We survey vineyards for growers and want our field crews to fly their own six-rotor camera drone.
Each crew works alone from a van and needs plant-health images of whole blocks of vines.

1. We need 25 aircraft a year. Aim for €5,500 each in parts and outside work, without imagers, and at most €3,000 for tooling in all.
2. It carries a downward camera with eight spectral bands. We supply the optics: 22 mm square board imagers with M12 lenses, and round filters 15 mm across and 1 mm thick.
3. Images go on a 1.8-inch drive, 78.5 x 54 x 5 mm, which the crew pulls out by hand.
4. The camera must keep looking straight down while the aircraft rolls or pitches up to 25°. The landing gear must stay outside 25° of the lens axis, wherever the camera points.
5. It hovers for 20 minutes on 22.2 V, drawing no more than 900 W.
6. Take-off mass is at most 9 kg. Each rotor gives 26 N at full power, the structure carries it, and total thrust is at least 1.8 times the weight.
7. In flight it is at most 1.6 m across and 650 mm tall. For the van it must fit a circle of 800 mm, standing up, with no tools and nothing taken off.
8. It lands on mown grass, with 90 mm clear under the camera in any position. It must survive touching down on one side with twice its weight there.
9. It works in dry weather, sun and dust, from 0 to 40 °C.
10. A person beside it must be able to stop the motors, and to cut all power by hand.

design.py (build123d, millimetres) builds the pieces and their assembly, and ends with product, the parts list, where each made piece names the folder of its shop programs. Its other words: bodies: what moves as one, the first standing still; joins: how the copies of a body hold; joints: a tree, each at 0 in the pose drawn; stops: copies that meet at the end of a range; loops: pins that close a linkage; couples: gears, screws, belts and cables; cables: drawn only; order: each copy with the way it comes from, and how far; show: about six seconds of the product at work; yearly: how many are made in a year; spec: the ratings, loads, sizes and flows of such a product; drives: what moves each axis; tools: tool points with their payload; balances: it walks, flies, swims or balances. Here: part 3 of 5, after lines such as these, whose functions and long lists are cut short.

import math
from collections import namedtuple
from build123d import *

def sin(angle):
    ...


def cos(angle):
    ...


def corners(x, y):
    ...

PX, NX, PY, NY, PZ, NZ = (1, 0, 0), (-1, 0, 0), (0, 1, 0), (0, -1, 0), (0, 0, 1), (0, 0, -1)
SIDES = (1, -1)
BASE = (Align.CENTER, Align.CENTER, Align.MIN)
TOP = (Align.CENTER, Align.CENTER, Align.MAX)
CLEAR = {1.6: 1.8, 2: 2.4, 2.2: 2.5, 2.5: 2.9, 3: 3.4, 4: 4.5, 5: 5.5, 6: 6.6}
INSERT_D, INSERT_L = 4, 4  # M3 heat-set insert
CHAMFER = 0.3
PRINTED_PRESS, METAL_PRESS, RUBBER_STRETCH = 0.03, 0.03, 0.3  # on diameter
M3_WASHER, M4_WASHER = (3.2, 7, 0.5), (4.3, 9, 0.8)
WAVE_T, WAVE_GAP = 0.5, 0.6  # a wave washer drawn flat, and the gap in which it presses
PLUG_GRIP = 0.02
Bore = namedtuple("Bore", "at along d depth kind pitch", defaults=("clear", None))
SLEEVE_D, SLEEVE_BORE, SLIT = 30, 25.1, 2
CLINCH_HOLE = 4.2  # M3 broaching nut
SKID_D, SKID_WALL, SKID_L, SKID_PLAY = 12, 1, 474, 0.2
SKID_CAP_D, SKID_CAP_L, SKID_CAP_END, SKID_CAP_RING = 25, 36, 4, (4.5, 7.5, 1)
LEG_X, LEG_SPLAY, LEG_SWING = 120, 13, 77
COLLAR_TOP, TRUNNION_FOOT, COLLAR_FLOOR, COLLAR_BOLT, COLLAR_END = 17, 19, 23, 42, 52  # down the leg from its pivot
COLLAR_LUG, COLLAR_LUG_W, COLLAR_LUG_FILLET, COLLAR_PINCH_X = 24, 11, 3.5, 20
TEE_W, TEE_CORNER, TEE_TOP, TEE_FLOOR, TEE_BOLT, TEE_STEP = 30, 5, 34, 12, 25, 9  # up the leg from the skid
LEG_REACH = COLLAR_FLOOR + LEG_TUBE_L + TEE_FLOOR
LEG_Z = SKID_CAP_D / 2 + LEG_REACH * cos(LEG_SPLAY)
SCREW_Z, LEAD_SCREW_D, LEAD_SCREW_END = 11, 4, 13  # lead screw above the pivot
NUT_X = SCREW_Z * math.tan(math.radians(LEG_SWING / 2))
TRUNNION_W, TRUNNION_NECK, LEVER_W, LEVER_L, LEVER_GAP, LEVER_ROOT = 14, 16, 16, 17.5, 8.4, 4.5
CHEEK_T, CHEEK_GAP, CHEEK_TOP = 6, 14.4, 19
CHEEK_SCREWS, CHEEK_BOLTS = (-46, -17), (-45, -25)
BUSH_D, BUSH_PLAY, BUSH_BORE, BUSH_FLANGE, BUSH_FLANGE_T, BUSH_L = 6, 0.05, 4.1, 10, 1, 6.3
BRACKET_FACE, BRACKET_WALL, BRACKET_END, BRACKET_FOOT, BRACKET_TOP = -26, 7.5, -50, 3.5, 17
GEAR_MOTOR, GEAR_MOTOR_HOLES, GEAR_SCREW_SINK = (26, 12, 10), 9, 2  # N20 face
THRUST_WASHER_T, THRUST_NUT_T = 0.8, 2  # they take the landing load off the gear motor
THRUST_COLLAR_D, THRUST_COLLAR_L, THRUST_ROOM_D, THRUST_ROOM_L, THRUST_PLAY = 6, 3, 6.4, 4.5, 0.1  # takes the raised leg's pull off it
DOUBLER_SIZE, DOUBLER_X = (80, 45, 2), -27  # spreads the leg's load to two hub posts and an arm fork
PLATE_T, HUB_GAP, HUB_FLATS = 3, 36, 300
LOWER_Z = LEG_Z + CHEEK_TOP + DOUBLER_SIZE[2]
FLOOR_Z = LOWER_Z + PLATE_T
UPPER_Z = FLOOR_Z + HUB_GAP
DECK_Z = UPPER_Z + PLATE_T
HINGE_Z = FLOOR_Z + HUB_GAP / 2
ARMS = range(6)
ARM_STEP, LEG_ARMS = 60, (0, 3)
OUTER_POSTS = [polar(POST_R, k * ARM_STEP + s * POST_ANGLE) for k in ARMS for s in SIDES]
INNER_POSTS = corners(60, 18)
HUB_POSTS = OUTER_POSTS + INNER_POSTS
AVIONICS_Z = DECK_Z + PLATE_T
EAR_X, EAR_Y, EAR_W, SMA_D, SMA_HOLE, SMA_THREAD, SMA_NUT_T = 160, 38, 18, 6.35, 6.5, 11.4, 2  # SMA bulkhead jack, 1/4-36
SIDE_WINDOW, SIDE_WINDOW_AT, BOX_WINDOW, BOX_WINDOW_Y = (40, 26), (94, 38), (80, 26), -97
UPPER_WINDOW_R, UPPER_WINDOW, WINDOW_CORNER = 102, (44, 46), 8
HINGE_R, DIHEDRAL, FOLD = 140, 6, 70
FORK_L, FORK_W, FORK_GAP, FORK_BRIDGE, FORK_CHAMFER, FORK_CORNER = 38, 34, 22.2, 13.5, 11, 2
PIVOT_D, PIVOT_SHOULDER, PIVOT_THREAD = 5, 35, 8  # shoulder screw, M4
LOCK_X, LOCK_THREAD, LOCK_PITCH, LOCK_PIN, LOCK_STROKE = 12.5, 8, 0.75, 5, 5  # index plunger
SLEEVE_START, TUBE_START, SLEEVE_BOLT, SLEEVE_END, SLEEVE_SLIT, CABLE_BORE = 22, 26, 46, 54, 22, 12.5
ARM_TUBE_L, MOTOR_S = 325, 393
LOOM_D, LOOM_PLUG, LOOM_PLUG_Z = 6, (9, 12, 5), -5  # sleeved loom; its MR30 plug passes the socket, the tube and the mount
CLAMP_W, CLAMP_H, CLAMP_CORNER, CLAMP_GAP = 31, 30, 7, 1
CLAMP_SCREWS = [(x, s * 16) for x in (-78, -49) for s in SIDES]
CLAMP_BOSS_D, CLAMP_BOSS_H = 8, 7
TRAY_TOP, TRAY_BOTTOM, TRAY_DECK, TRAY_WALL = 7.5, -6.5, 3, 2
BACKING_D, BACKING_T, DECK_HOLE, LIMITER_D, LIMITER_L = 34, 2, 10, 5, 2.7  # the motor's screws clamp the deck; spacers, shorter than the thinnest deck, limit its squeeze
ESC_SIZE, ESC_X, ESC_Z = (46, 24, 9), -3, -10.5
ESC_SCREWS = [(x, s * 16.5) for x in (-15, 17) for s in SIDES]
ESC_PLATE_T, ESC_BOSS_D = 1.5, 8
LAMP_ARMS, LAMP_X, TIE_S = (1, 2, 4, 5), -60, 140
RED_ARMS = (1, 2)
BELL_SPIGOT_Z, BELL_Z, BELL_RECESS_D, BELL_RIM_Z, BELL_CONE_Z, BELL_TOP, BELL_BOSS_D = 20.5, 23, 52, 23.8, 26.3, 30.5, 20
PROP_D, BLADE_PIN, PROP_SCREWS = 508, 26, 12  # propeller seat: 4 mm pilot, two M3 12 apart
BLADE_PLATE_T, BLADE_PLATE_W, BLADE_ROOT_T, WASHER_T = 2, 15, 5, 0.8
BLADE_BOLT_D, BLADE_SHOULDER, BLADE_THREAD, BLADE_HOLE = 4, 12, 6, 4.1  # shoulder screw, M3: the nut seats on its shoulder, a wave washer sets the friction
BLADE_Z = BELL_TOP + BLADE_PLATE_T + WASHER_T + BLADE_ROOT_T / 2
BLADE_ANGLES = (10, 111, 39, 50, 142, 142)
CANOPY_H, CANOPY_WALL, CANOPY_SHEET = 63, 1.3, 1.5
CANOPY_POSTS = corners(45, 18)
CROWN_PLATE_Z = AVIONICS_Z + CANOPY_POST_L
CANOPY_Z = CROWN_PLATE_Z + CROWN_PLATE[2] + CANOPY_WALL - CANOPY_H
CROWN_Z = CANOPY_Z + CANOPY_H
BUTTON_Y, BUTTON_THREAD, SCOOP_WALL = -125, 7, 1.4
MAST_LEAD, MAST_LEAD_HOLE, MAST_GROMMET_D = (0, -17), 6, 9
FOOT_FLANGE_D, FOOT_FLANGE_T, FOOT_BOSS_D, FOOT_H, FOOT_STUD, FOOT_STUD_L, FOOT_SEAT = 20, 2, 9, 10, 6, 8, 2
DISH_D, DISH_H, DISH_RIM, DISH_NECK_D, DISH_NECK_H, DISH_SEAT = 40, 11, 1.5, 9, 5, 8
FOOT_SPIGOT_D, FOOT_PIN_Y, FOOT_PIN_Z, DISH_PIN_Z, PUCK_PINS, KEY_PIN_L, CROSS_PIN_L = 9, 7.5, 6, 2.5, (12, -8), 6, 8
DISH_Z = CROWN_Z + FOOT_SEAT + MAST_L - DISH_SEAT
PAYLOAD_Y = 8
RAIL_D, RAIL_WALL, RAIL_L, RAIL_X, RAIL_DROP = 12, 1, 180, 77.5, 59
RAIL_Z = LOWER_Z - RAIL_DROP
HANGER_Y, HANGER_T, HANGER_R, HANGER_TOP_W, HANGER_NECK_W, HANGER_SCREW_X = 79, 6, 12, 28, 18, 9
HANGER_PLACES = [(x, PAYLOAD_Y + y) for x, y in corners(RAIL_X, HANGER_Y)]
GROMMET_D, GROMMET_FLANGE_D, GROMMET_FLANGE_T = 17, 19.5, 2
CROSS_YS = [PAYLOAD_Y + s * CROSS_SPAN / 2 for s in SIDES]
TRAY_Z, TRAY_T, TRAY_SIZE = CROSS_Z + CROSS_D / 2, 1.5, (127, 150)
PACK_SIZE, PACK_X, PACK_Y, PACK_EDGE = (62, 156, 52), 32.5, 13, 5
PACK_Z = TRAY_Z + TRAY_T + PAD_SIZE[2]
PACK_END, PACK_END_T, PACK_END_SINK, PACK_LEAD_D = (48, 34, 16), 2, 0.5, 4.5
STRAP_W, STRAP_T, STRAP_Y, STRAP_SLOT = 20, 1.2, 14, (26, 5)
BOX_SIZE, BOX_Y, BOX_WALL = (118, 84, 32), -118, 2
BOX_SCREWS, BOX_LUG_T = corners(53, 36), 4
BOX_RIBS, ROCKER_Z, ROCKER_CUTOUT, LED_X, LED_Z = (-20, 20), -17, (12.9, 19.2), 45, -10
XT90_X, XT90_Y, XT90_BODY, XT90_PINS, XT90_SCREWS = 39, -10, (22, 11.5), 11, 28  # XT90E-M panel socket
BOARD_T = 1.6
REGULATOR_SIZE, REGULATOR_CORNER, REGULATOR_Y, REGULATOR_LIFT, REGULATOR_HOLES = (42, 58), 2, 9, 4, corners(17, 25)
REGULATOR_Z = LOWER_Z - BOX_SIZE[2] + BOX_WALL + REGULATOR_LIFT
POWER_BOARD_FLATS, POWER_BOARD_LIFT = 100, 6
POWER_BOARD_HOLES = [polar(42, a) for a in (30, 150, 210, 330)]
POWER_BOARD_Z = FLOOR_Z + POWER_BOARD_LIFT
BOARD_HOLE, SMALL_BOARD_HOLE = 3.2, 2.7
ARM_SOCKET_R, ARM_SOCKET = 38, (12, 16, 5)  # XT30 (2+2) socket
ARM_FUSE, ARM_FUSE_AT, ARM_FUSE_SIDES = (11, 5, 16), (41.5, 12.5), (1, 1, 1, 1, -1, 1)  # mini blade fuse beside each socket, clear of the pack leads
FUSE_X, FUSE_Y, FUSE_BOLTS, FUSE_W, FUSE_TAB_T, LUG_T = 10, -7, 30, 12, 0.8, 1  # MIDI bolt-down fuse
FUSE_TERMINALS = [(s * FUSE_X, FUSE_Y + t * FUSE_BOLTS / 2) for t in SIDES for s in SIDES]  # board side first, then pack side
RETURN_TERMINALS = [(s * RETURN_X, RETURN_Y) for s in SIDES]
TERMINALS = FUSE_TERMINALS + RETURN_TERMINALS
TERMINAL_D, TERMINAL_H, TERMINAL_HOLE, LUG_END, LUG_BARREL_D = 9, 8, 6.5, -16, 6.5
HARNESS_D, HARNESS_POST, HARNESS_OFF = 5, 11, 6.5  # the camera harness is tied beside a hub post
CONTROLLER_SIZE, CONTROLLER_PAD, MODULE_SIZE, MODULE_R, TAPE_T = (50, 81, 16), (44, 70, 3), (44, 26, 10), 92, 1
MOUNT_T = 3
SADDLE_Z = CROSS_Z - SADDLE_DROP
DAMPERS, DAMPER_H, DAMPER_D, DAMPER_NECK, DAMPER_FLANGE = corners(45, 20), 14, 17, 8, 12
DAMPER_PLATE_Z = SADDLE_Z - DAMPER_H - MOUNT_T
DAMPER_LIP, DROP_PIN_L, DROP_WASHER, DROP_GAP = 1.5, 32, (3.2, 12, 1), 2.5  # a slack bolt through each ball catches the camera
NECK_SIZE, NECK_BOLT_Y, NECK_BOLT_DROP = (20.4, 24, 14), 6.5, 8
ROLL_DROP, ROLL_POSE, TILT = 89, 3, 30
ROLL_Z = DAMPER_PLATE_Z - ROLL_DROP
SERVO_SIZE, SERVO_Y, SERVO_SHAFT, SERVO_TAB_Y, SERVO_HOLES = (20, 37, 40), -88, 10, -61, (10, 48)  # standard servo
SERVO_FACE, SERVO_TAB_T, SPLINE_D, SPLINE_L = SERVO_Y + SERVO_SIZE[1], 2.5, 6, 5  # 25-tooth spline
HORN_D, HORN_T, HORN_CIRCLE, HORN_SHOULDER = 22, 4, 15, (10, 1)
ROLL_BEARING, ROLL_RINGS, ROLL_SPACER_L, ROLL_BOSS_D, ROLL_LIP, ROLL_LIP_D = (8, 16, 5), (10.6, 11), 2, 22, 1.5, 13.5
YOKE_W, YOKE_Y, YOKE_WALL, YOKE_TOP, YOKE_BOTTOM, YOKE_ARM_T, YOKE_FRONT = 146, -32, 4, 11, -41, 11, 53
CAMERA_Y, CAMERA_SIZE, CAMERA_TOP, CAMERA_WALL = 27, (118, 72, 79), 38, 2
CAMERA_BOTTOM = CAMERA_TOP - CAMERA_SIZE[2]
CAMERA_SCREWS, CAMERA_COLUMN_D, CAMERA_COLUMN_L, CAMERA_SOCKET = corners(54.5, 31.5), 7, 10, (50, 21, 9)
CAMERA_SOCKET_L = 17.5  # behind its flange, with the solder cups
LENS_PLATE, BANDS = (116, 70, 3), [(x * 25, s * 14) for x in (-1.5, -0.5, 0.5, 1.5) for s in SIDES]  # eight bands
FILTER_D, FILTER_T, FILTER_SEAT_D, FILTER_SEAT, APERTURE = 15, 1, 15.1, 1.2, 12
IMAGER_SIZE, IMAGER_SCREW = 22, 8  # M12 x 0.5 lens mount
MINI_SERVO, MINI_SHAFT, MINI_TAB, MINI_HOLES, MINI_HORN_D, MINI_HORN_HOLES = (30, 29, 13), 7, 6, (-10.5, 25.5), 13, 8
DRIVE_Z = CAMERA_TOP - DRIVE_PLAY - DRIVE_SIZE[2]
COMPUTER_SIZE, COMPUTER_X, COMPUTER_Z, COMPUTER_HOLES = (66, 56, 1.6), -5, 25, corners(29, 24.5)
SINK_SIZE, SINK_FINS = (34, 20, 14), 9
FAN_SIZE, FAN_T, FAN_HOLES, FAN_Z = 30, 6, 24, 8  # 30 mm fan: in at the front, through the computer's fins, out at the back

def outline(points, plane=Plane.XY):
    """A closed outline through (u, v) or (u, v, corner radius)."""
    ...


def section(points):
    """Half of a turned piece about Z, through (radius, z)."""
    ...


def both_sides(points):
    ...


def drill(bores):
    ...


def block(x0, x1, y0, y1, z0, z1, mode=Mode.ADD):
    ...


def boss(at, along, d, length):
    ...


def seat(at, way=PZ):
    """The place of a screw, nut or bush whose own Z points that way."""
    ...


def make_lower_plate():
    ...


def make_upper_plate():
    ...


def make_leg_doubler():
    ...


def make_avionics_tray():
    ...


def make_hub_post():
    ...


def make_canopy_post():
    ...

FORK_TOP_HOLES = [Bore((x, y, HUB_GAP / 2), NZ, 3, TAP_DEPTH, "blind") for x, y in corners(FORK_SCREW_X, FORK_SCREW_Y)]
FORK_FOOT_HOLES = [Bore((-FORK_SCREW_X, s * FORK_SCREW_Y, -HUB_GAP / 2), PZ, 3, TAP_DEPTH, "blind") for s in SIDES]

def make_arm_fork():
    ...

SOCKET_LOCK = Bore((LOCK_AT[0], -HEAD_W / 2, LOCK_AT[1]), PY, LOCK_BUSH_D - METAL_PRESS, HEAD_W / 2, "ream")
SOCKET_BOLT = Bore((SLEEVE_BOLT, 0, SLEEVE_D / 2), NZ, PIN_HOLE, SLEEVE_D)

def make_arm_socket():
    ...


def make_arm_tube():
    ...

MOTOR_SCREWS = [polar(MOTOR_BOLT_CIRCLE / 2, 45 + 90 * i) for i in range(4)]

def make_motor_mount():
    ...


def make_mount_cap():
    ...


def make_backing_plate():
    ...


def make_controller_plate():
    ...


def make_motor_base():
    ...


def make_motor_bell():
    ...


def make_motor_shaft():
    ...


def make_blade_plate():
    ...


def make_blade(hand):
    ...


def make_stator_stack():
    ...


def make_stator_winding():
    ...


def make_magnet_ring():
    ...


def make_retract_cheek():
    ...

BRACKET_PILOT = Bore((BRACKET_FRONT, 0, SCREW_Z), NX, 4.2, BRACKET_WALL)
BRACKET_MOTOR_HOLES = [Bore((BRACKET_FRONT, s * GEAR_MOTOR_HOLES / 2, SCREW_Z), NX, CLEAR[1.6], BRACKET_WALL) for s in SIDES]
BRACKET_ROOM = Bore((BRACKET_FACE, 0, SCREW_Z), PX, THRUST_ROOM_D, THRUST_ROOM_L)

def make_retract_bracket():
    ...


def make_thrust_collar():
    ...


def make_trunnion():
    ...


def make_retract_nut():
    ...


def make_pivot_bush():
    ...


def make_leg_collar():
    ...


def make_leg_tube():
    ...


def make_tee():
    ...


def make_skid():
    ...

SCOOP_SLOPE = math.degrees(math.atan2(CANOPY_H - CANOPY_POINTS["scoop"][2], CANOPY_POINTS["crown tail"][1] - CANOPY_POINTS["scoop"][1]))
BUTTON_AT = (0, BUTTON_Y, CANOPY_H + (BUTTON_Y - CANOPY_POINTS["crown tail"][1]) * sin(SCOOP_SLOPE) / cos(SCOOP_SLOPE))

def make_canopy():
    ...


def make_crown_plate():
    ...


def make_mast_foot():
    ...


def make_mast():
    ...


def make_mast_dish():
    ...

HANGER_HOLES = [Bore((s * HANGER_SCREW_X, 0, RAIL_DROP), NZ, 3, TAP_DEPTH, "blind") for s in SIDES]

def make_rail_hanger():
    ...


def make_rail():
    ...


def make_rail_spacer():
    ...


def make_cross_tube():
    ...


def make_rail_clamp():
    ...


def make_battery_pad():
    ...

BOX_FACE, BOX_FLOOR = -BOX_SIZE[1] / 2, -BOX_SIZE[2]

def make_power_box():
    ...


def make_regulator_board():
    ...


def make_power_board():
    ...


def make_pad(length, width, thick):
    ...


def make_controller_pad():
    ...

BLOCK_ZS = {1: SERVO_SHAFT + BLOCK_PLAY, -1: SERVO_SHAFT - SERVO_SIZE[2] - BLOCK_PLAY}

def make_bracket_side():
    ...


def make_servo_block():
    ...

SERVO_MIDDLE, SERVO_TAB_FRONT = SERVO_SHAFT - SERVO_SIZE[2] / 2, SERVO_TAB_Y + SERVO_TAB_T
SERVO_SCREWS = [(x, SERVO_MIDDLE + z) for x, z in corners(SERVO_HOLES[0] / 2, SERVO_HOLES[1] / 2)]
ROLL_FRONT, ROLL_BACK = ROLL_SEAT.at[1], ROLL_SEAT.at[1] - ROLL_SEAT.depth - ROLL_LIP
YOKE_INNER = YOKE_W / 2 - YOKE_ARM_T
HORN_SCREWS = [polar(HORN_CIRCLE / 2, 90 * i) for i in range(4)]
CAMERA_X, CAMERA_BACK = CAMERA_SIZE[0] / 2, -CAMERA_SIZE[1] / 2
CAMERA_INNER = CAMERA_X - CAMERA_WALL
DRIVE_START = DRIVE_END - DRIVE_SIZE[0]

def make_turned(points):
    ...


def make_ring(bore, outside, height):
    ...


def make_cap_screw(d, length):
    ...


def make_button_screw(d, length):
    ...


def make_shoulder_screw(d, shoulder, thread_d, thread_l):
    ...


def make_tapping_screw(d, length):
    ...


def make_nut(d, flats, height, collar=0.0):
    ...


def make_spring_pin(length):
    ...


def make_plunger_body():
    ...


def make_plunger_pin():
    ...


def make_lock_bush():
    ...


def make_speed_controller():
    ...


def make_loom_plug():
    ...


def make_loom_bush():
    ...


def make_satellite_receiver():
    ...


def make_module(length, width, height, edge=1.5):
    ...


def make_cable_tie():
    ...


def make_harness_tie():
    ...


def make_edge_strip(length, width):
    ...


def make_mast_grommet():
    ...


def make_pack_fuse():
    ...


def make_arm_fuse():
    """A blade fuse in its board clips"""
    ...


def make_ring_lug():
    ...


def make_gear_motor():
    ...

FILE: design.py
def make_lead_screw():
    with BuildPart() as screw:
        boss((-6, 0, 0), PX, 3, 8)
        boss((1, 0, 0), PX, LEAD_SCREW_D, LEAD_SCREW_END - BRACKET_FACE - 1)
    return screw.part


def make_skid_cap():
    r, bore, grip = SKID_CAP_D / 2, (SKID_D - RUBBER_STRETCH) / 2, SKID_CAP_L - SKID_CAP_END
    inner, outer, deep = SKID_CAP_RING
    ring = [(outer, SKID_CAP_END), (outer, SKID_CAP_END - deep), (inner, SKID_CAP_END - deep), (inner, SKID_CAP_END)]
    return make_turned([(0, 0), (bore, 0), (bore, -grip), (r, -grip, 3), (r, SKID_CAP_END, 4), *ring, (0, SKID_CAP_END)])


def make_grommet():
    t, f = HANGER_T / 2, HANGER_T / 2 + GROMMET_FLANGE_T
    half = [((RAIL_D - RUBBER_STRETCH) / 2, f), (GROMMET_FLANGE_D / 2, f, 1), (GROMMET_FLANGE_D / 2, t), (GROMMET_D / 2, t)]
    return make_turned(both_sides(half))


def make_damper():
    top = DAMPER_H / 2 + MOUNT_T
    half = [(2, top + DAMPER_LIP), (DAMPER_FLANGE / 2, top + DAMPER_LIP, 1), (DAMPER_FLANGE / 2, top), (DAMPER_NECK / 2, top), (DAMPER_NECK / 2, DAMPER_H / 2), (DAMPER_D / 2, DAMPER_H / 2, 4)]
    return make_turned([*both_sides(half), (2, -4), (DAMPER_D / 2 - 2, -4, 2), (DAMPER_D / 2 - 2, 4, 2), (2, 4)])


def make_pack():
    width, length, height = PACK_SIZE
    with BuildPart() as pack:
        with BuildSketch(Plane.XZ):
            RectangleRounded(width, height, PACK_EDGE, align=(Align.CENTER, Align.MIN))
        extrude(amount=length / 2, both=True)
        fillet([e for end in (0, -1) for e in pack.edges().group_by(Axis.Y)[end]], 3)
        for s in SIDES:  # the end pads lie open in the sleeve
            with BuildSketch(Plane.XZ.offset(s * length / 2)):
                with Locations((0, height / 2)):
                    RectangleRounded(*PACK_END)
            extrude(amount=PACK_END_SINK + PACK_END_T, both=True, mode=Mode.SUBTRACT)
    return pack.part


def make_pack_end():
    with BuildPart() as pad:
        with BuildSketch(Plane.XZ):
            RectangleRounded(*PACK_END)
        extrude(amount=PACK_END_T / 2, both=True)
    return pad.part


def make_strap():
    half, low, high, r = PACK_SIZE[0] / 2, TRAY_Z - PACK_Z, PACK_SIZE[2], PACK_EDGE
    with BuildPart() as strap:
        for t, mode in ((STRAP_T, Mode.ADD), (0, Mode.SUBTRACT)):
            loop = [(half + t, low - t, t), (half + t, high + t, r + t), (-half - t, high + t, r + t), (-half - t, low - t, t)]
            extrude(outline(loop, Plane.XZ), amount=STRAP_W / 2, both=True, mode=mode)
    return strap.part


def make_lead_tag():
    with BuildPart() as tag:
        with BuildSketch(Plane.YZ):
            Circle(PACK_LEAD_D / 2 + 0.5)
            Rectangle(1, 22, align=(Align.CENTER, Align.MAX))
            Circle(PACK_LEAD_D / 2, mode=Mode.SUBTRACT)
        extrude(amount=4, both=True)
    return tag.part


def make_pack_socket():
    with BuildPart() as socket:
        Box(XT90_SCREWS + 6, XT90_BODY[1] + 2, 3, align=BASE)
        with Locations((0, 0, -BOX_WALL)):
            Box(*XT90_BODY, 10, align=BASE)
            Box(XT90_BODY[0] - 3, XT90_BODY[1] - 3, 8, align=BASE, mode=Mode.SUBTRACT)
        for s in SIDES:
            boss((s * XT90_PINS / 2, 0, 8), PZ, 5.5, 2)
        drill([Bore((s * XT90_SCREWS / 2, 0, 0), PZ, 2.5, 3) for s in SIDES])
    return socket.part


def make_pack_plug():
    with BuildPart() as plug:
        Box(XT90_BODY[0] - 1, XT90_BODY[1] - 1, 22, align=TOP)
        chamfer(plug.edges().filter_by(Axis.Z).group_by(Axis.X)[-1], 2.5)
        Box(XT90_BODY[0] - 3 + 2 * PLUG_GRIP, XT90_BODY[1] - 3, 8, align=BASE)
    return plug.part


def make_arm_plug_socket():
    length, width, height = ARM_SOCKET
    with BuildPart() as socket:
        block(0, length, -width / 2, width / 2, 0, height)
        block(length - 6, length, 1 - width / 2, width / 2 - 1, 0.8, height - 0.8, Mode.SUBTRACT)
    return socket.part


def make_arm_plug():
    length, width, height = ARM_SOCKET
    with BuildPart() as plug:
        block(length, length + 9, -width / 2, width / 2, 0, height)
        block(length - 6, length, 1 - PLUG_GRIP - width / 2, width / 2 - 1 + PLUG_GRIP, 0.8, height - 0.8)
    return plug.part


def make_rocker():
    with BuildPart() as rocker:
        Box(21, 15, 2, align=BASE)
        Box(19, 12.7, 11, align=TOP)
        Box(7.8, 4.8, 17.1, align=TOP)
        extrude(outline([(-8.3, 2), (8.3, 2), (8.3, 5), (0, 3.1), (-8.3, 3.1)], Plane.XZ), amount=5, both=True)
    return rocker.part


def make_led():
    with BuildPart() as led:
        revolve(section([(0, 0), (2.9, 0), (2.9, 1), (2.5, 1), (2.5, 8.6, 2.4), (0, 8.6)]), Axis.Z)
        Box(3, 0.5, 4, align=TOP)
    return led.part


def make_sma_jack():
    with BuildPart() as jack:
        Box(9, 9, 8, align=BASE)
        Cylinder(SMA_D / 2, SMA_THREAD, align=TOP)
    return jack.part


def sma_nut(length):
    return [(0, -7.5), (SMA_D / 2, -7.5), (SMA_D / 2, 0), (5, 0), (5, -length)]


def make_whip():
    return make_turned([*sma_nut(12), (5.5, -14), (5.5, -70), (3, -168, 2.5), (0, -168)])


VIDEO_STEM, VIDEO_LEAN, VIDEO_HEAD_LEAN = 42, 27, 10
VIDEO_TIP = (VIDEO_STEM * sin(VIDEO_LEAN), 0, -8.5 - VIDEO_STEM * cos(VIDEO_LEAN))


def make_video_stem():
    with BuildPart() as stem:
        revolve(section([*sma_nut(9), (0, -9)]), Axis.Z)
        boss((0, 0, -8.5), (sin(VIDEO_LEAN), 0, -cos(VIDEO_LEAN)), 4.5, VIDEO_STEM)
        with Locations(VIDEO_TIP):
            Sphere(2.6)
            Cylinder(2.7, 4, align=TOP, rotation=(0, -VIDEO_HEAD_LEAN, 0))
        drill([Bore((0, 0, 0), NZ, SMA_D, 7.5)])
    return stem.part


def make_servo():
    width, _, height = SERVO_SIZE
    with BuildPart() as servo:
        block(-width / 2, width / 2, SERVO_Y, SERVO_FACE, SERVO_SHAFT - height, SERVO_SHAFT)
        fillet(servo.edges().filter_by(Axis.Y), 1.5)
        block(-9.5, 9.5, SERVO_TAB_Y, SERVO_TAB_FRONT, SERVO_MIDDLE - 27.5, SERVO_MIDDLE + 27.5)
        drill([
            Bore((0, SERVO_FACE, 0), NY, SPLINE_D + 0.05, SPLINE_L), *[Bore((x, SERVO_TAB_Y, z), PY, CLEAR[3], SERVO_TAB_T) for x, z in SERVO_SCREWS],
            *[Bore((x, SERVO_Y, SERVO_MIDDLE + z), PY, 3.5, 1) for x, z in corners(7, 17)],
        ])
    return servo.part


SPLINE_END, SPLINE_THREAD = SERVO_FACE + SPLINE_L, 8


def make_servo_shaft():
    """The spline's teeth stay undrawn"""
    with BuildPart() as shaft:
        boss((0, SPLINE_END, 0), NY, SPLINE_D, 2 * SPLINE_L)
        drill([Bore((0, SPLINE_END, 0), NY, 3, SPLINE_THREAD)])
    return shaft.part


def make_servo_horn():
    end = SERVO_FACE + 1
    with BuildPart() as horn:
        boss((0, YOKE_Y, 0), NY, HORN_D, HORN_T)
        boss((0, ROLL_FRONT, 0), PY, *HORN_SHOULDER)
        boss((0, end, 0), PY, ROLL_BEARING[0], ROLL_FRONT - end)
        chamfer(horn.edges().group_by(Axis.Y)[0], CHAMFER)
        drill([Bore((0, SPLINE_END, 0), NY, SPLINE_D, SPLINE_L), Bore((0, YOKE_Y, 0), NY, 3.2, YOKE_Y - SPLINE_END), *[Bore((x, YOKE_Y, z), NY, 3, HORN_T) for x, z in HORN_SCREWS]])
    return horn.part


def make_mini_servo():
    depth, length, width = MINI_SERVO
    tab = CAMERA_INNER - MINI_TAB
    with BuildPart() as servo:
        block(CAMERA_INNER - depth, CAMERA_INNER - 0.5, -MINI_SHAFT, length - MINI_SHAFT, -width / 2, width / 2)
        block(tab - 2.5, tab, MINI_HOLES[0] - 2.2, MINI_HOLES[1] + 2.2, -width / 2, width / 2)
        drill([Bore((CAMERA_INNER, 0, 0), NX, 5, 5), *[Bore((tab, y, 0), NX, 2.4, 2.5) for y in MINI_HOLES]])
    return servo.part


def make_mini_horn():
    with BuildPart() as horn:
        boss((YOKE_INNER, 0, 0), NX, MINI_HORN_D, 3.5)
        boss((YOKE_INNER, 0, 0), NX, 4.95, YOKE_INNER - CAMERA_INNER + 5)
        drill([Bore((YOKE_INNER, s * MINI_HORN_HOLES / 2, 0), NX, 2, 3.5) for s in SIDES])
    return horn.part


def make_imager():
    with BuildPart() as imager:
        Box(IMAGER_SIZE, IMAGER_SIZE, IMAGER_SIZE, align=BASE)
        drill([Bore((0, 0, 0), PZ, 14.4, 10), Bore((0, 0, 0), PZ, 12, 19), *[Bore((s * IMAGER_SCREW, s * IMAGER_SCREW, 0), PZ, 2, 5) for s in SIDES]])
    return imager.part


def make_computer():
    with BuildPart() as computer:
        with BuildSketch():
            RectangleRounded(*COMPUTER_SIZE[:2], 3)
            with Locations(*COMPUTER_HOLES):
                Circle(SMALL_BOARD_HOLE / 2, mode=Mode.SUBTRACT)
        extrude(amount=COMPUTER_SIZE[2])
        Box(*SINK_SIZE[:2], 4, align=TOP)
        with GridLocations((SINK_SIZE[0] - 1) / (SINK_FINS - 1), 0, SINK_FINS, 1):
            Box(1, *SINK_SIZE[1:], align=TOP)
        with GridLocations(0, 28, 1, 2):
            Box(56, 5, 4, align=TOP)
    return computer.part


def make_fan():
    """Frame, struts and hub; the blades stay undrawn"""
    with BuildPart() as fan:
        with BuildSketch():
            RectangleRounded(FAN_SIZE, FAN_SIZE, 3)
            Circle(FAN_SIZE / 2 - 1, mode=Mode.SUBTRACT)
            Circle(FAN_SIZE / 4)
            with GridLocations(FAN_HOLES, FAN_HOLES, 2, 2):
                Circle(CLEAR[2.5] / 2, mode=Mode.SUBTRACT)
        extrude(amount=FAN_T)
        with PolarLocations(0, 2, angular_range=180):
            Box(FAN_SIZE - 1, 1.5, 1, align=BASE)
    return fan.part


def make_camera_socket():
    r = CAMERA_SOCKET[2] / 2
    return make_turned([(0, -CAMERA_SOCKET_L), (3, -CAMERA_SOCKET_L), (3, -13), (r, -13), (r, 0), (5.5, 0), (5.5, 1.5), (3, 1.5), (3, -9), (0, -9)])


def make_ring_nut(d, outside, height):
    with BuildPart() as nut:
        Cylinder(outside / 2, height, align=BASE)
        Cylinder(d / 2, height, align=BASE, mode=Mode.SUBTRACT)
        with Locations((0, 0, height)):
            Box(outside, 1.2, 0.6, align=TOP, mode=Mode.SUBTRACT)
    return nut.part


def make_drive_socket():
    with BuildPart() as socket:
        block(DRIVE_START - 8, DRIVE_START, -17, 17, DRIVE_Z, CAMERA_TOP)
    return socket.part


# ================================================================ Places
HUBS = [Rot(0, 0, k * ARM_STEP) for k in ARMS]
FORKS = [hub * Pos(HINGE_R, 0, HINGE_Z) for hub in HUBS]
BOOMS = [fork * Rot(0, -DIHEDRAL, 0) for fork in FORKS]
MOUNTS = [boom * Pos(MOTOR_S, 0, 0) for boom in BOOMS]
MOTORS = [mount * Pos(0, 0, TRAY_TOP) for mount in MOUNTS]
ROTORS = [MOTORS[k] * Rot(0, 0, BLADE_ANGLES[k] - k * ARM_STEP) for k in ARMS]
BLACK_ARMS = [k for k in ARMS if k not in RED_ARMS]
CLOCKWISE, COUNTER = ARMS[0::2], ARMS[1::2]
RETRACTS = [Rot(0, 0, a) * Pos(LEG_X, 0, LEG_Z) for a in (0, 180)]
LEGS = [retract * Rot(0, -LEG_SPLAY, 0) for retract in RETRACTS]
TEES = [leg * Pos(0, 0, -LEG_REACH) for leg in LEGS]
COLLARS = [leg * Rot(0, 0, a) for leg, a in zip(LEGS, (180, 0))]  # both pinch lugs point to the left
HANGERS = [Pos(x, y, RAIL_Z) for x, y in HANGER_PLACES]
RAIL_CLAMPS = [Pos(s * RAIL_X, y, RAIL_Z) * Rot(0, 0, 90 - 90 * s) for s in SIDES for y in CROSS_YS]
BOX = Pos(0, BOX_Y, LOWER_Z)
CANOPY = Pos(0, 0, CANOPY_Z)
BUTTON = CANOPY * Pos(BUTTON_AT) * Rot(SCOOP_SLOPE, 0, 0)
BRACKET = Pos(0, 0, ROLL_Z)
YOKE = BRACKET * Rot(0, -ROLL_POSE, 0)
CAMERA = YOKE * Pos(0, CAMERA_Y, 0)
BLOCKS = [BRACKET * Pos(0, SERVO_TAB_Y, BLOCK_ZS[s]) * Rot(0, 90 - 90 * s, 0) for s in SIDES]
VIDEO, TELEMETRY, RECEIVER, RETRACTOR = (HUBS[k] for k in (1, 2, 4, 5))
MODULES = [hub * Pos(MODULE_R, 0, DECK_Z) for hub in (VIDEO, RETRACTOR, RECEIVER, TELEMETRY)]
ANTENNA_Z = LOWER_Z - SMA_NUT_T
DIPOLE_SIZE, DIPOLE_X = (40, 10, 3), -MODULE_R
DOUBLER_Z, FREE_ARMS = LOWER_Z - DOUBLER_SIZE[2], [k for k in ARMS if k not in LEG_ARMS]
DROP_PIN_Z = SADDLE_Z + MOUNT_T + DAMPER_LIP + DROP_WASHER[2]
DROP_NUT_Z = DAMPER_PLATE_Z - DAMPER_LIP - DROP_GAP - DROP_WASHER[2]
ROLL_BEARING_YS = (ROLL_FRONT - ROLL_BEARING[2] - ROLL_SPACER_L, ROLL_FRONT)
HARNESS_TIE = Pos(*HUB_POSTS[HARNESS_POST], HINGE_Z - 2) * Rot(0, 0, 25)
FUSE_Z = POWER_BOARD_Z + BOARD_T + TERMINAL_H
FUSE_HEADS = [*[Pos(x, y, FUSE_Z + FUSE_TAB_T + LUG_T * (y < FUSE_Y)) for x, y in FUSE_TERMINALS], *[Pos(x, y, FUSE_Z + LUG_T) for x, y in RETURN_TERMINALS]]
CAMERA_PORT = CAMERA * seat((CAMERA_SOCKET[0], CAMERA_BACK, CAMERA_SOCKET[1]), NY)
VIDEO_END = Pos(EAR_X, EAR_Y, ANTENNA_Z) * Pos(VIDEO_TIP) * Rot(0, -VIDEO_HEAD_LEAN, 0) * Pos(0, 0, -4)
TAGS = [Pos(x, -106, PACK_Z + 5) * Rot(0, 0, -35) for x in (-PACK_X - 4, PACK_X + 2)]
ALONG_X, ALONG_Y = Rot(0, 90, 0), Rot(-90, 0, 0)

if __name__ == "__main__":
    m3x6, m3x8, m3x35 = make_button_screw(3, 6), make_button_screw(3, 8), make_button_screw(3, 35)
    m3x10, m3x12, m3x20, m3x16, cap_m3x12, cap_m3x10 = make_button_screw(3, 10), make_button_screw(3, 12), make_button_screw(3, 20), make_button_screw(3, 16), make_cap_screw(3, 12), make_cap_screw(3, 10)
    m2x6, tap_short, tap_long = make_cap_screw(2, 6), make_tapping_screw(2.2, 6.5), make_tapping_screw(2.2, 9.5)
    lock_nut, insert = make_nut(3, 5.5, 2.4, 1.6), make_turned([(1.5, 0), (INSERT_D / 2, 0), (INSERT_D / 2, -INSERT_L), (1.5, -INSERT_L)])
    pivot_screw, blade_bolt = make_shoulder_screw(PIVOT_D, PIVOT_SHOULDER, 4, PIVOT_THREAD), make_shoulder_screw(BLADE_BOLT_D, BLADE_SHOULDER, 3, BLADE_THREAD)
    m5_washer, thrust_washer, thrust_nut = make_ring(5.3, 10, 1), make_ring(4.3, 9, THRUST_WASHER_T), make_nut(4, 7, THRUST_NUT_T)
    clinch_nut = make_turned([(1.5, -0.9), (CLINCH_HOLE / 2, -0.9), (CLINCH_HOLE / 2, 0), (3.15, 0), (3.15, 1.5), (1.5, 1.5)])
    terminal = make_turned([(2.5, -BOARD_T), (TERMINAL_HOLE / 2 - 0.1, -BOARD_T), (TERMINAL_HOLE / 2 - 0.1, 0), (TERMINAL_D / 2, 0), (TERMINAL_D / 2, TERMINAL_H), (2.5, TERMINAL_H)])
    pack_fuse, arm_fuse, ring_lug, wave_washer, m5x8, sma_locknut = make_pack_fuse(), make_arm_fuse(), make_ring_lug(), make_ring(5.3, 10, WAVE_T), make_button_screw(5, 8), make_nut(SMA_D, 8, SMA_NUT_T)
    upper_strip, side_strip, rail_spacer = make_edge_strip(*UPPER_WINDOW), make_edge_strip(*SIDE_WINDOW), make_rail_spacer()
    hub_post, canopy_post, fork, socket, arm_tube = make_hub_post(), make_canopy_post(), make_arm_fork(), make_arm_socket(), make_arm_tube()
    plunger_body, plunger_pin, mount, cap, controller_plate = make_plunger_body(), make_plunger_pin(), make_motor_mount(), make_mount_cap(), make_controller_plate()
    speed_controller, lamp, tie = make_speed_controller(), make_turned([(0, 0), (5, 0), (5, 2), (3.5, 2), (3.5, 5, 2.5), (0, 5)]), make_cable_tie()
    base, bell, shaft, stack, winding, magnets = make_motor_base(), make_motor_bell(), make_motor_shaft(), make_stator_stack(), make_stator_winding(), make_magnet_ring()

    lock_bush, loom_plug, backing_plate, limiter, doubler = make_lock_bush(), make_loom_plug(), make_backing_plate(), make_ring(M3_WASHER[0], LIMITER_D, LIMITER_L), make_leg_doubler()
    m3_washer, m4_washer, blade_spring, drop_washer = make_ring(*M3_WASHER), make_ring(*M4_WASHER), make_ring(*M4_WASHER[:2], WAVE_T), make_ring(*DROP_WASHER)
    key_pin, cross_pin, m3x32, loom_bush = make_spring_pin(KEY_PIN_L), make_spring_pin(CROSS_PIN_L), make_button_screw(3, DROP_PIN_L), make_loom_bush()
    blade_plate, washer = make_blade_plate(), make_ring(*M4_WASHER[:2], WASHER_T)
    blade_cw, blade_ccw = make_blade(-1), make_blade(1)
    cheek, bracket, trunnion, retract_nut, bush = make_retract_cheek(), make_retract_bracket(), make_trunnion(), make_retract_nut(), make_pivot_bush()
    gear_motor, lead_screw, collar, leg_tube, tee, skid, skid_cap = make_gear_motor(), make_lead_screw(), make_leg_collar(), make_leg_tube(), make_tee(), make_skid(), make_skid_cap()
    m1_6x8, m4x35, m4_nut, m5x12, m2_5x5 = make_cap_screw(1.6, 8), make_button_screw(4, 35), make_nut(4, 7, 3.2, 1.8), make_cap_screw(5, 12), make_button_screw(2.5, 5)
    hanger, grommet, rail, cross_tube, rail_clamp = make_rail_hanger(), make_grommet(), make_rail(), make_cross_tube(), make_rail_clamp()
    battery_pad, pack, strap, pack_socket, pack_plug, tag = make_battery_pad(), make_pack(), make_strap(), make_pack_socket(), make_pack_plug(), make_lead_tag()
    arm_plug_socket, arm_plug, spacer, led, sma_jack = make_arm_plug_socket(), make_arm_plug(), make_nut(3, 5.5, POWER_BOARD_LIFT), make_led(), make_sma_jack()
    module, tape = make_module(*MODULE_SIZE), make_pad(MODULE_SIZE[0] - 4, MODULE_SIZE[1] - 4, TAPE_T)
    damper, side, servo_block, tap_servo, tap_yoke = make_damper(), make_bracket_side(), make_servo_block(), make_tapping_screw(2.9, 19), make_tapping_screw(2.9, 13)
    imager, glass = make_imager(), make_turned([(0, 0), (FILTER_D / 2, 0), (FILTER_D / 2, FILTER_T), (0, FILTER_T)])
    lens = make_turned([(3.5, 1.5), (5, 0.5), (7, 0.5), (7, 9), (6, 9), (6, 17), (3.5, 17), (3.5, 16), (4, 16), (4, 2), (3.5, 2)])
    lens_glass = make_turned([(0, 2), (4, 2), (4, 16), (0, 16)])
    bush_y, side_x, lens_z = TRUNNION_W / 2 + BUSH_L, NECK_SIZE[0] / 2 + MOUNT_T, CAMERA_BOTTOM - LENS_PLATE[2]
    pack_end, pack_end_y = make_pack_end(), PACK_SIZE[1] / 2 - PACK_END_SINK - PACK_END_T / 2
    blade_top = BLADE_Z + BLADE_ROOT_T / 2 + WASHER_T

    assembly = Compound(children=[
        Pos(0, 0, LOWER_Z) * make_lower_plate(),  # Lower plate-1
        Pos(0, 0, UPPER_Z) * make_upper_plate(),  # Upper plate-1
        *[Pos(x, y, FLOOR_Z) * hub_post for x, y in HUB_POSTS],  # Hub post
        *[r * Pos(DOUBLER_X, 0, CHEEK_TOP) * doubler for r in RETRACTS],  # Leg doubler
        *[seat((x, y, LOWER_Z), NZ) * m3x8 for x, y in OUTER_POSTS],  # Lower post screw
        *[seat((x, y, DOUBLER_Z), NZ) * m3x10 for x, y in INNER_POSTS],  # Doubler post screw
        *[Pos(x, y, DECK_Z) * m3x8 for x, y in OUTER_POSTS],  # Upper post screw
        Pos(0, 0, DECK_Z) * make_avionics_tray(),  # Avionics tray-1
        *[Pos(x, y, AVIONICS_Z) * m3x12 for x, y in INNER_POSTS],  # Avionics screw
        *[h * Rot(0, 0, ARM_STEP / 2) * Pos(UPPER_WINDOW_R, 0, UPPER_Z) * upper_strip for h in HUBS],  # Upper edge strip
        *[Pos(s * SIDE_WINDOW_AT[0], -SIDE_WINDOW_AT[1], LOWER_Z) * side_strip for s in SIDES],  # Side edge strip
        Pos(0, BOX_WINDOW_Y, LOWER_Z) * make_edge_strip(*BOX_WINDOW),  # Box edge strip-1
        HARNESS_TIE * make_harness_tie(),  # Harness tie-1
        *[f * fork for f in FORKS],  # Arm fork
        *[FORKS[k] * seat(b.at, NZ) * Pos(0, 0, PLATE_T) * m3x8 for k in FREE_ARMS for b in FORK_FOOT_HOLES],  # Lower fork screw
        *[FORKS[k] * seat(b.at, NZ) * Pos(0, 0, FLOOR_Z - DOUBLER_Z) * m3x10 for k in LEG_ARMS for b in FORK_FOOT_HOLES],  # Doubler fork screw
        *[f * Pos(b.at) * Pos(0, 0, PLATE_T) * m3x8 for f in FORKS for b in FORK_TOP_HOLES],  # Upper fork screw
        *[f * seat((LOCK_X, -FORK_W / 2, 0), NY) * plunger_body for f in FORKS],  # Plunger body
        *[f * seat((LOCK_X, -FORK_W / 2, 0), NY) * plunger_pin for f in FORKS],  # Plunger pin
        *[b * socket for b in BOOMS],  # Arm socket
        *[b * seat(SOCKET_LOCK.at, NY) * lock_bush for b in BOOMS],  # Lock bush
        *[b * Pos(TUBE_START, 0, 0) * ALONG_X * loom_bush for b in BOOMS],  # Loom bush
        *[f * seat((0, FORK_W / 2 - PIVOT_SHOULDER, 0), NY) * pivot_screw for f in FORKS],  # Pivot screw
        *[f * seat((0, -FORK_W / 2, 0), NY) * m5_washer for f in FORKS],  # Pivot washer
        *[f * seat((0, FORK_W / 2, 0), PY) * m4_nut for f in FORKS],  # Pivot nut
        *[b * Pos(TUBE_START, 0, 0) * ALONG_X * arm_tube for b in BOOMS],  # Arm tube
        *[b * Pos(SOCKET_BOLT.at) * m3x35 for b in BOOMS],  # Arm bolt
        *[b * seat((SLEEVE_BOLT, 0, -SLEEVE_D / 2), NZ) * lock_nut for b in BOOMS],  # Arm nut
        *[MOUNTS[k] * mount for k in BLACK_ARMS],  # Motor mount
        *[MOUNTS[k] * mount for k in RED_ARMS],  # Front motor mount
        *[MOUNTS[k] * cap for k in BLACK_ARMS],  # Mount cap
        *[MOUNTS[k] * cap for k in RED_ARMS],  # Front mount cap
        *[m * Pos(x, y, -CLAMP_GAP / 2) * insert for m in MOUNTS for x, y in CLAMP_SCREWS],  # Mount insert
        *[m * Pos(x, y, CLAMP_BOSS_H) * m3_washer for m in MOUNTS for x, y in CLAMP_SCREWS],  # Cap washer
        *[m * Pos(x, y, CLAMP_BOSS_H + M3_WASHER[2]) * cap_m3x12 for m in MOUNTS for x, y in CLAMP_SCREWS],  # Cap screw
        *[m * Pos(ESC_X, 0, ESC_Z) * speed_controller for m in MOUNTS],  # Speed controller
        *[m * Pos(ESC_X - ESC_SIZE[0] / 2, 0, LOOM_PLUG_Z) * loom_plug for m in MOUNTS],  # Loom plug
        *[m * Pos(0, 0, ESC_Z - ESC_PLATE_T) * controller_plate for m in MOUNTS],  # Controller plate
        *[m * seat((x, y, ESC_Z - ESC_PLATE_T), NZ) * tap_short for m in MOUNTS for x, y in ESC_SCREWS],  # Controller screw
        *[MOUNTS[k] * seat((LAMP_X, 0, -CLAMP_H / 2), NZ) * lamp for k in LAMP_ARMS],  # Position lamp
        *[BOOMS[k] * Pos(TIE_S, 0, 0) * tie for k in LAMP_ARMS],  # Cable tie
        *[m * base for m in MOTORS],  # Motor base
        *[m * Pos(x, y, -TRAY_DECK) * limiter for m in MOTORS for x, y in MOTOR_SCREWS],  # Motor spacer
        *[m * Pos(0, 0, -TRAY_DECK - BACKING_T) * backing_plate for m in MOTORS],  # Backing plate
        *[m * seat((x, y, -TRAY_DECK - BACKING_T), NZ) * cap_m3x10 for m in MOTORS for x, y in MOTOR_SCREWS],  # Motor screw
        *[m * stack for m in MOTORS],  # Stator stack
        *[m * winding for m in MOTORS],  # Stator winding
        *[r * shaft for r in ROTORS],  # Motor shaft
        *[r * bell for r in ROTORS],  # Motor bell
        *[r * magnets for r in ROTORS],  # Magnet ring
        *[ROTORS[k] * Pos(0, 0, z) * blade_plate for k in BLACK_ARMS for z in (BELL_TOP, blade_top)],  # Blade plate
        *[ROTORS[k] * Pos(0, 0, z) * blade_plate for k in RED_ARMS for z in (BELL_TOP, blade_top)],  # Front blade plate
        *[r * Pos(s * PROP_SCREWS / 2, 0, BELL_TOP + BLADE_PLATE_T) * m3x8 for r in ROTORS for s in SIDES],  # Propeller screw
        *[ROTORS[k] * Rot(0, 0, a) * Pos(BLADE_PIN, 0, BLADE_Z) * blade_cw for k in CLOCKWISE for a in (0, 180)],  # Clockwise blade
        *[ROTORS[k] * Rot(0, 0, a) * Pos(BLADE_PIN, 0, BLADE_Z) * blade_ccw for k in COUNTER for a in (0, 180)],  # Counter blade
        *[r * Pos(s * BLADE_PIN, 0, z) * washer for r in ROTORS for z in (BELL_TOP + BLADE_PLATE_T, blade_top - WASHER_T) for s in SIDES],  # Blade washer
        *[r * Pos(s * BLADE_PIN, 0, blade_top + BLADE_PLATE_T) * m4_washer for r in ROTORS for s in SIDES],  # Blade bolt washer
        *[r * Pos(s * BLADE_PIN, 0, BELL_TOP + BLADE_SHOULDER - WAVE_GAP) * blade_spring for r in ROTORS for s in SIDES],  # Blade wave washer
        *[r * Pos(s * BLADE_PIN, 0, BELL_TOP + BLADE_SHOULDER) * blade_bolt for r in ROTORS for s in SIDES],  # Blade bolt
        *[r * seat((s * BLADE_PIN, 0, BELL_TOP), NZ) * lock_nut for r in ROTORS for s in SIDES],  # Blade nut
        *[r * Pos(0, s * (CHEEK_GAP + CHEEK_T) / 2, 0) * cheek for r in RETRACTS for s in SIDES],  # Retract cheek
        *[r * Pos(x, s * (CHEEK_GAP + CHEEK_T) / 2, FLOOR_Z - LEG_Z) * m3x10 for r in RETRACTS for s in SIDES for x in CHEEK_SCREWS],  # Retract screw
        *[r * bracket for r in RETRACTS],  # Retract bracket
        *[r * seat((x, -CHEEK_GAP / 2 - CHEEK_T, 0), NY) * m3x35 for r in RETRACTS for x in CHEEK_BOLTS],  # Cheek bolt
        *[r * seat((x, CHEEK_GAP / 2 + CHEEK_T, 0), PY) * lock_nut for r in RETRACTS for x in CHEEK_BOLTS],  # Cheek nut
        *[r * Pos(BRACKET_FACE, 0, SCREW_Z) * gear_motor for r in RETRACTS],  # Retract motor
        *[r * Pos(BRACKET_FACE, 0, SCREW_Z) * lead_screw for r in RETRACTS],  # Lead screw
        *[r * seat(b.at, PX) * Pos(0, 0, -GEAR_SCREW_SINK) * m1_6x8 for r in RETRACTS for b in BRACKET_MOTOR_HOLES],  # Retract motor screw
        *[r * seat(BRACKET_ROOM.at, PX) * Pos(0, 0, THRUST_ROOM_L - THRUST_PLAY - THRUST_COLLAR_L) * make_thrust_collar() for r in RETRACTS],  # Thrust collar
        *[r * seat(BRACKET_PILOT.at, PX) * thrust_washer for r in RETRACTS],  # Thrust washer
        *[r * seat(BRACKET_PILOT.at, PX) * Pos(0, 0, THRUST_WASHER_T + i * THRUST_NUT_T) * thrust_nut for r in RETRACTS for i in (0, 1)],  # Thrust nut
        *[r * Pos(NUT_X, 0, SCREW_Z) * ALONG_Y * retract_nut for r in RETRACTS],  # Retract nut
        *[r * Rot(0, LEG_SWING / 2, 0) * trunnion for r in RETRACTS],  # Trunnion
        *[r * seat((0, s * bush_y, 0), (0, -s, 0)) * bush for r in RETRACTS for s in SIDES],  # Pivot bush
        *[r * seat((0, -s * (bush_y + BUSH_FLANGE_T), 0), (0, -s, 0)) * m4x35 for r, s in zip(RETRACTS, SIDES)],  # Leg pivot bolt
        *[r * seat((0, s * (bush_y + BUSH_FLANGE_T), 0), (0, s, 0)) * m4_nut for r, s in zip(RETRACTS, SIDES)],  # Leg pivot nut
        *[c * collar for c in COLLARS],  # Leg collar
        *[c * seat((COLLAR_PINCH_X, COLLAR_LUG_W / 2, -COLLAR_BOLT), PY) * make_cap_screw(3, 16) for c in COLLARS],  # Collar pinch screw
        *[c * seat((COLLAR_PINCH_X, -COLLAR_LUG_W / 2, -COLLAR_BOLT), NY) * lock_nut for c in COLLARS],  # Collar pinch nut
        *[leg * seat((0, 0, -COLLAR_FLOOR), NZ) * m5x12 for leg in LEGS],  # Collar screw
        *[t * Pos(0, 0, TEE_FLOOR) * leg_tube for t in TEES],  # Leg tube
        *[leg * seat((0, -s * SLEEVE_D / 2, -COLLAR_BOLT), (0, -s, 0)) * m3x35 for leg, s in zip(LEGS, SIDES)],  # Leg bolt
        *[leg * seat((0, s * SLEEVE_D / 2, -COLLAR_BOLT), (0, s, 0)) * lock_nut for leg, s in zip(LEGS, SIDES)],  # Leg nut
        *[t * tee for t in TEES],  # Tee
        *[t * seat((-s * TEE_W / 2, 0, TEE_BOLT), (-s, 0, 0)) * m3x35 for t, s in zip(TEES, SIDES)],  # Tee bolt
        *[t * seat((s * TEE_W / 2, 0, TEE_BOLT), (s, 0, 0)) * lock_nut for t, s in zip(TEES, SIDES)],  # Tee nut
        *[t * seat((0, -SKID_L / 2, 0), PY) * skid for t in TEES],  # Skid
        *[t * seat((0, s * SKID_L / 2, 0), (0, s, 0)) * skid_cap for t, s in zip(TEES, SIDES)],  # Front skid cap
        *[t * seat((0, -s * SKID_L / 2, 0), (0, -s, 0)) * skid_cap for t, s in zip(TEES, SIDES)],  # Rear skid cap
        CANOPY * make_canopy(),  # Canopy-1
        *[Pos(x, y, AVIONICS_Z) * canopy_post for x, y in CANOPY_POSTS],  # Canopy post
        *[seat((x, y, DECK_Z), NZ) * m3x8 for x, y in CANOPY_POSTS],  # Canopy post screw
        *[Pos(x, y, CROWN_Z) * m3x8 for x, y in CANOPY_POSTS],  # Canopy screw
        Pos(0, 0, CROWN_Z) * make_mast_foot(),  # Mast foot-1
        Pos(0, 0, CROWN_PLATE_Z) * make_crown_plate(),  # Crown plate-1
        seat((0, 0, CROWN_PLATE_Z), NZ) * make_nut(FOOT_STUD, 10, 3),  # Mast nut-1
        Pos(*MAST_LEAD, CROWN_Z - CANOPY_WALL / 2) * make_mast_grommet(),  # Mast grommet-1
        Pos(0, 0, CROWN_Z + FOOT_SEAT) * make_mast(),  # Mast-1
        Pos(0, 0, DISH_Z) * make_mast_dish(),  # Mast dish-1
        Pos(0, 0, DISH_Z + DISH_H) * make_satellite_receiver(),  # Satellite receiver-1
        *[seat((-CROSS_PIN_L / 2, 0, z), PX) * cross_pin for z in (CROWN_Z + FOOT_PIN_Z, DISH_Z + DISH_PIN_Z)],  # Mast pin
        *[Pos(0, y, z) * key_pin for y, z in ((FOOT_PIN_Y, CROWN_Z + FOOT_FLANGE_T - KEY_PIN_L), *[(y, DISH_Z + DISH_H - KEY_PIN_L / 2) for y in PUCK_PINS])],  # Key pin
        BUTTON * make_turned([(0, -12), (BUTTON_THREAD / 2, -12), (BUTTON_THREAD / 2, 0), (5, 0), (5, 1.5), (4, 1.5), (4, 10, 3), (0, 10)]),  # Arming button-1
        BUTTON * seat((0, 0, -SCOOP_WALL), NZ) * make_nut(BUTTON_THREAD, 10, 2),  # Button nut-1
        Pos(0, 0, AVIONICS_Z) * make_controller_pad(),  # Controller pad-1
        Pos(0, 0, AVIONICS_Z + CONTROLLER_PAD[2]) * make_module(*CONTROLLER_SIZE, 4),  # Flight controller-1
        *[m * tape for m in MODULES],  # Foam tape
        MODULES[0] * Pos(0, 0, TAPE_T) * module,  # Video transmitter-1
        MODULES[1] * Pos(0, 0, TAPE_T) * module,  # Retract controller-1
        MODULES[2] * Pos(0, 0, TAPE_T) * module,  # Control receiver-1
        MODULES[3] * Pos(0, 0, TAPE_T) * module,  # Telemetry radio-1
        Pos(DIPOLE_X, 0, DECK_Z) * make_module(*DIPOLE_SIZE, 1),  # Receiver antenna-1
        *[Pos(s * EAR_X, EAR_Y, FLOOR_Z) * sma_jack for s in SIDES],  # Antenna jack
        *[Pos(s * EAR_X, EAR_Y, ANTENNA_Z) * sma_locknut for s in SIDES],  # Jack nut
        Pos(-EAR_X, EAR_Y, ANTENNA_Z) * make_whip(),  # Telemetry antenna-1
        Pos(EAR_X, EAR_Y, ANTENNA_Z) * make_video_stem(),  # Video antenna stem-1
        VIDEO_END * make_turned([(0, 0), (3.5, 0), (3.5, -1), (15, -2, 2), (15, -13, 3), (0, -13)]),  # Video antenna head-1
        Pos(0, 0, POWER_BOARD_Z) * make_power_board(),  # Power board-1
        *[Pos(x, y, FLOOR_Z) * spacer for x, y in POWER_BOARD_HOLES],  # Board spacer
        *[seat((x, y, LOWER_Z), NZ) * m3x16 for x, y in POWER_BOARD_HOLES],  # Board bolt
        *[Pos(x, y, POWER_BOARD_Z + BOARD_T) * lock_nut for x, y in POWER_BOARD_HOLES],  # Board nut
        *[h * Pos(ARM_SOCKET_R, 0, POWER_BOARD_Z + BOARD_T) * arm_plug_socket for h in HUBS],  # Arm lead socket
        *[h * Pos(ARM_SOCKET_R, 0, POWER_BOARD_Z + BOARD_T) * arm_plug for h in HUBS],  # Arm lead plug
        *[h * Pos(ARM_FUSE_AT[0], s * ARM_FUSE_AT[1], POWER_BOARD_Z + BOARD_T) * arm_fuse for h, s in zip(HUBS, ARM_FUSE_SIDES)],  # Arm fuse
        *[Pos(x, y, POWER_BOARD_Z + BOARD_T) * terminal for x, y in TERMINALS],  # Fuse terminal
        *[Pos(s * FUSE_X, FUSE_Y, FUSE_Z) * pack_fuse for s in SIDES],  # Pack fuse
        *[f * Pos(0, 0, -LUG_T) * ring_lug for f in FUSE_HEADS[2:]],  # Ring lug
        *[f * wave_washer for f in FUSE_HEADS],  # Fuse washer
        *[f * Pos(0, 0, WAVE_T) * m5x8 for f in FUSE_HEADS],  # Fuse screw
        BOX * make_power_box(),  # Power box-1
        *[BOX * Pos(x, y, PLATE_T) * clinch_nut for x, y in BOX_SCREWS],  # Box nut
        *[BOX * seat((x, y, -BOX_LUG_T), NZ) * m3x10 for x, y in BOX_SCREWS],  # Box screw
        Pos(0, BOX_Y + REGULATOR_Y, REGULATOR_Z) * make_regulator_board(),  # Regulator board-1
        *[Pos(x, BOX_Y + REGULATOR_Y + y, REGULATOR_Z + BOARD_T) * tap_short for x, y in REGULATOR_HOLES],  # Regulator screw
        BOX * Location(Plane((0, BOX_FACE, ROCKER_Z), x_dir=PZ, z_dir=NY)) * make_rocker(),  # Rocker switch-1
        BOX * seat((-LED_X, BOX_FACE + BOX_WALL + 1, LED_Z), NY) * led,  # Green lamp-1
        BOX * seat((LED_X, BOX_FACE + BOX_WALL + 1, LED_Z), NY) * led,  # Red lamp-1
        *[BOX * Pos(s * XT90_X, XT90_Y, BOX_FLOOR + BOX_WALL) * pack_socket for s in SIDES],  # Pack socket
        *[BOX * seat((s * XT90_X + t * XT90_SCREWS / 2, XT90_Y, BOX_FLOOR), NZ) * m2_5x5 for s in SIDES for t in SIDES],  # Pack socket screw
        *[BOX * Pos(s * XT90_X, XT90_Y, BOX_FLOOR) * Rot(0, 0, 90 - 90 * s) * pack_plug for s in SIDES],  # Pack plug
        *[h * hanger for h in HANGERS],  # Rail hanger
        *[h * Pos(b.at) * Pos(0, 0, PLATE_T) * m3x8 for h in HANGERS for b in HANGER_HOLES],  # Hanger screw
        *[h * ALONG_Y * grommet for h in HANGERS],  # Rail grommet
        *[Pos(s * RAIL_X, PAYLOAD_Y - RAIL_L / 2, RAIL_Z) * ALONG_Y * rail for s in SIDES],  # Rail
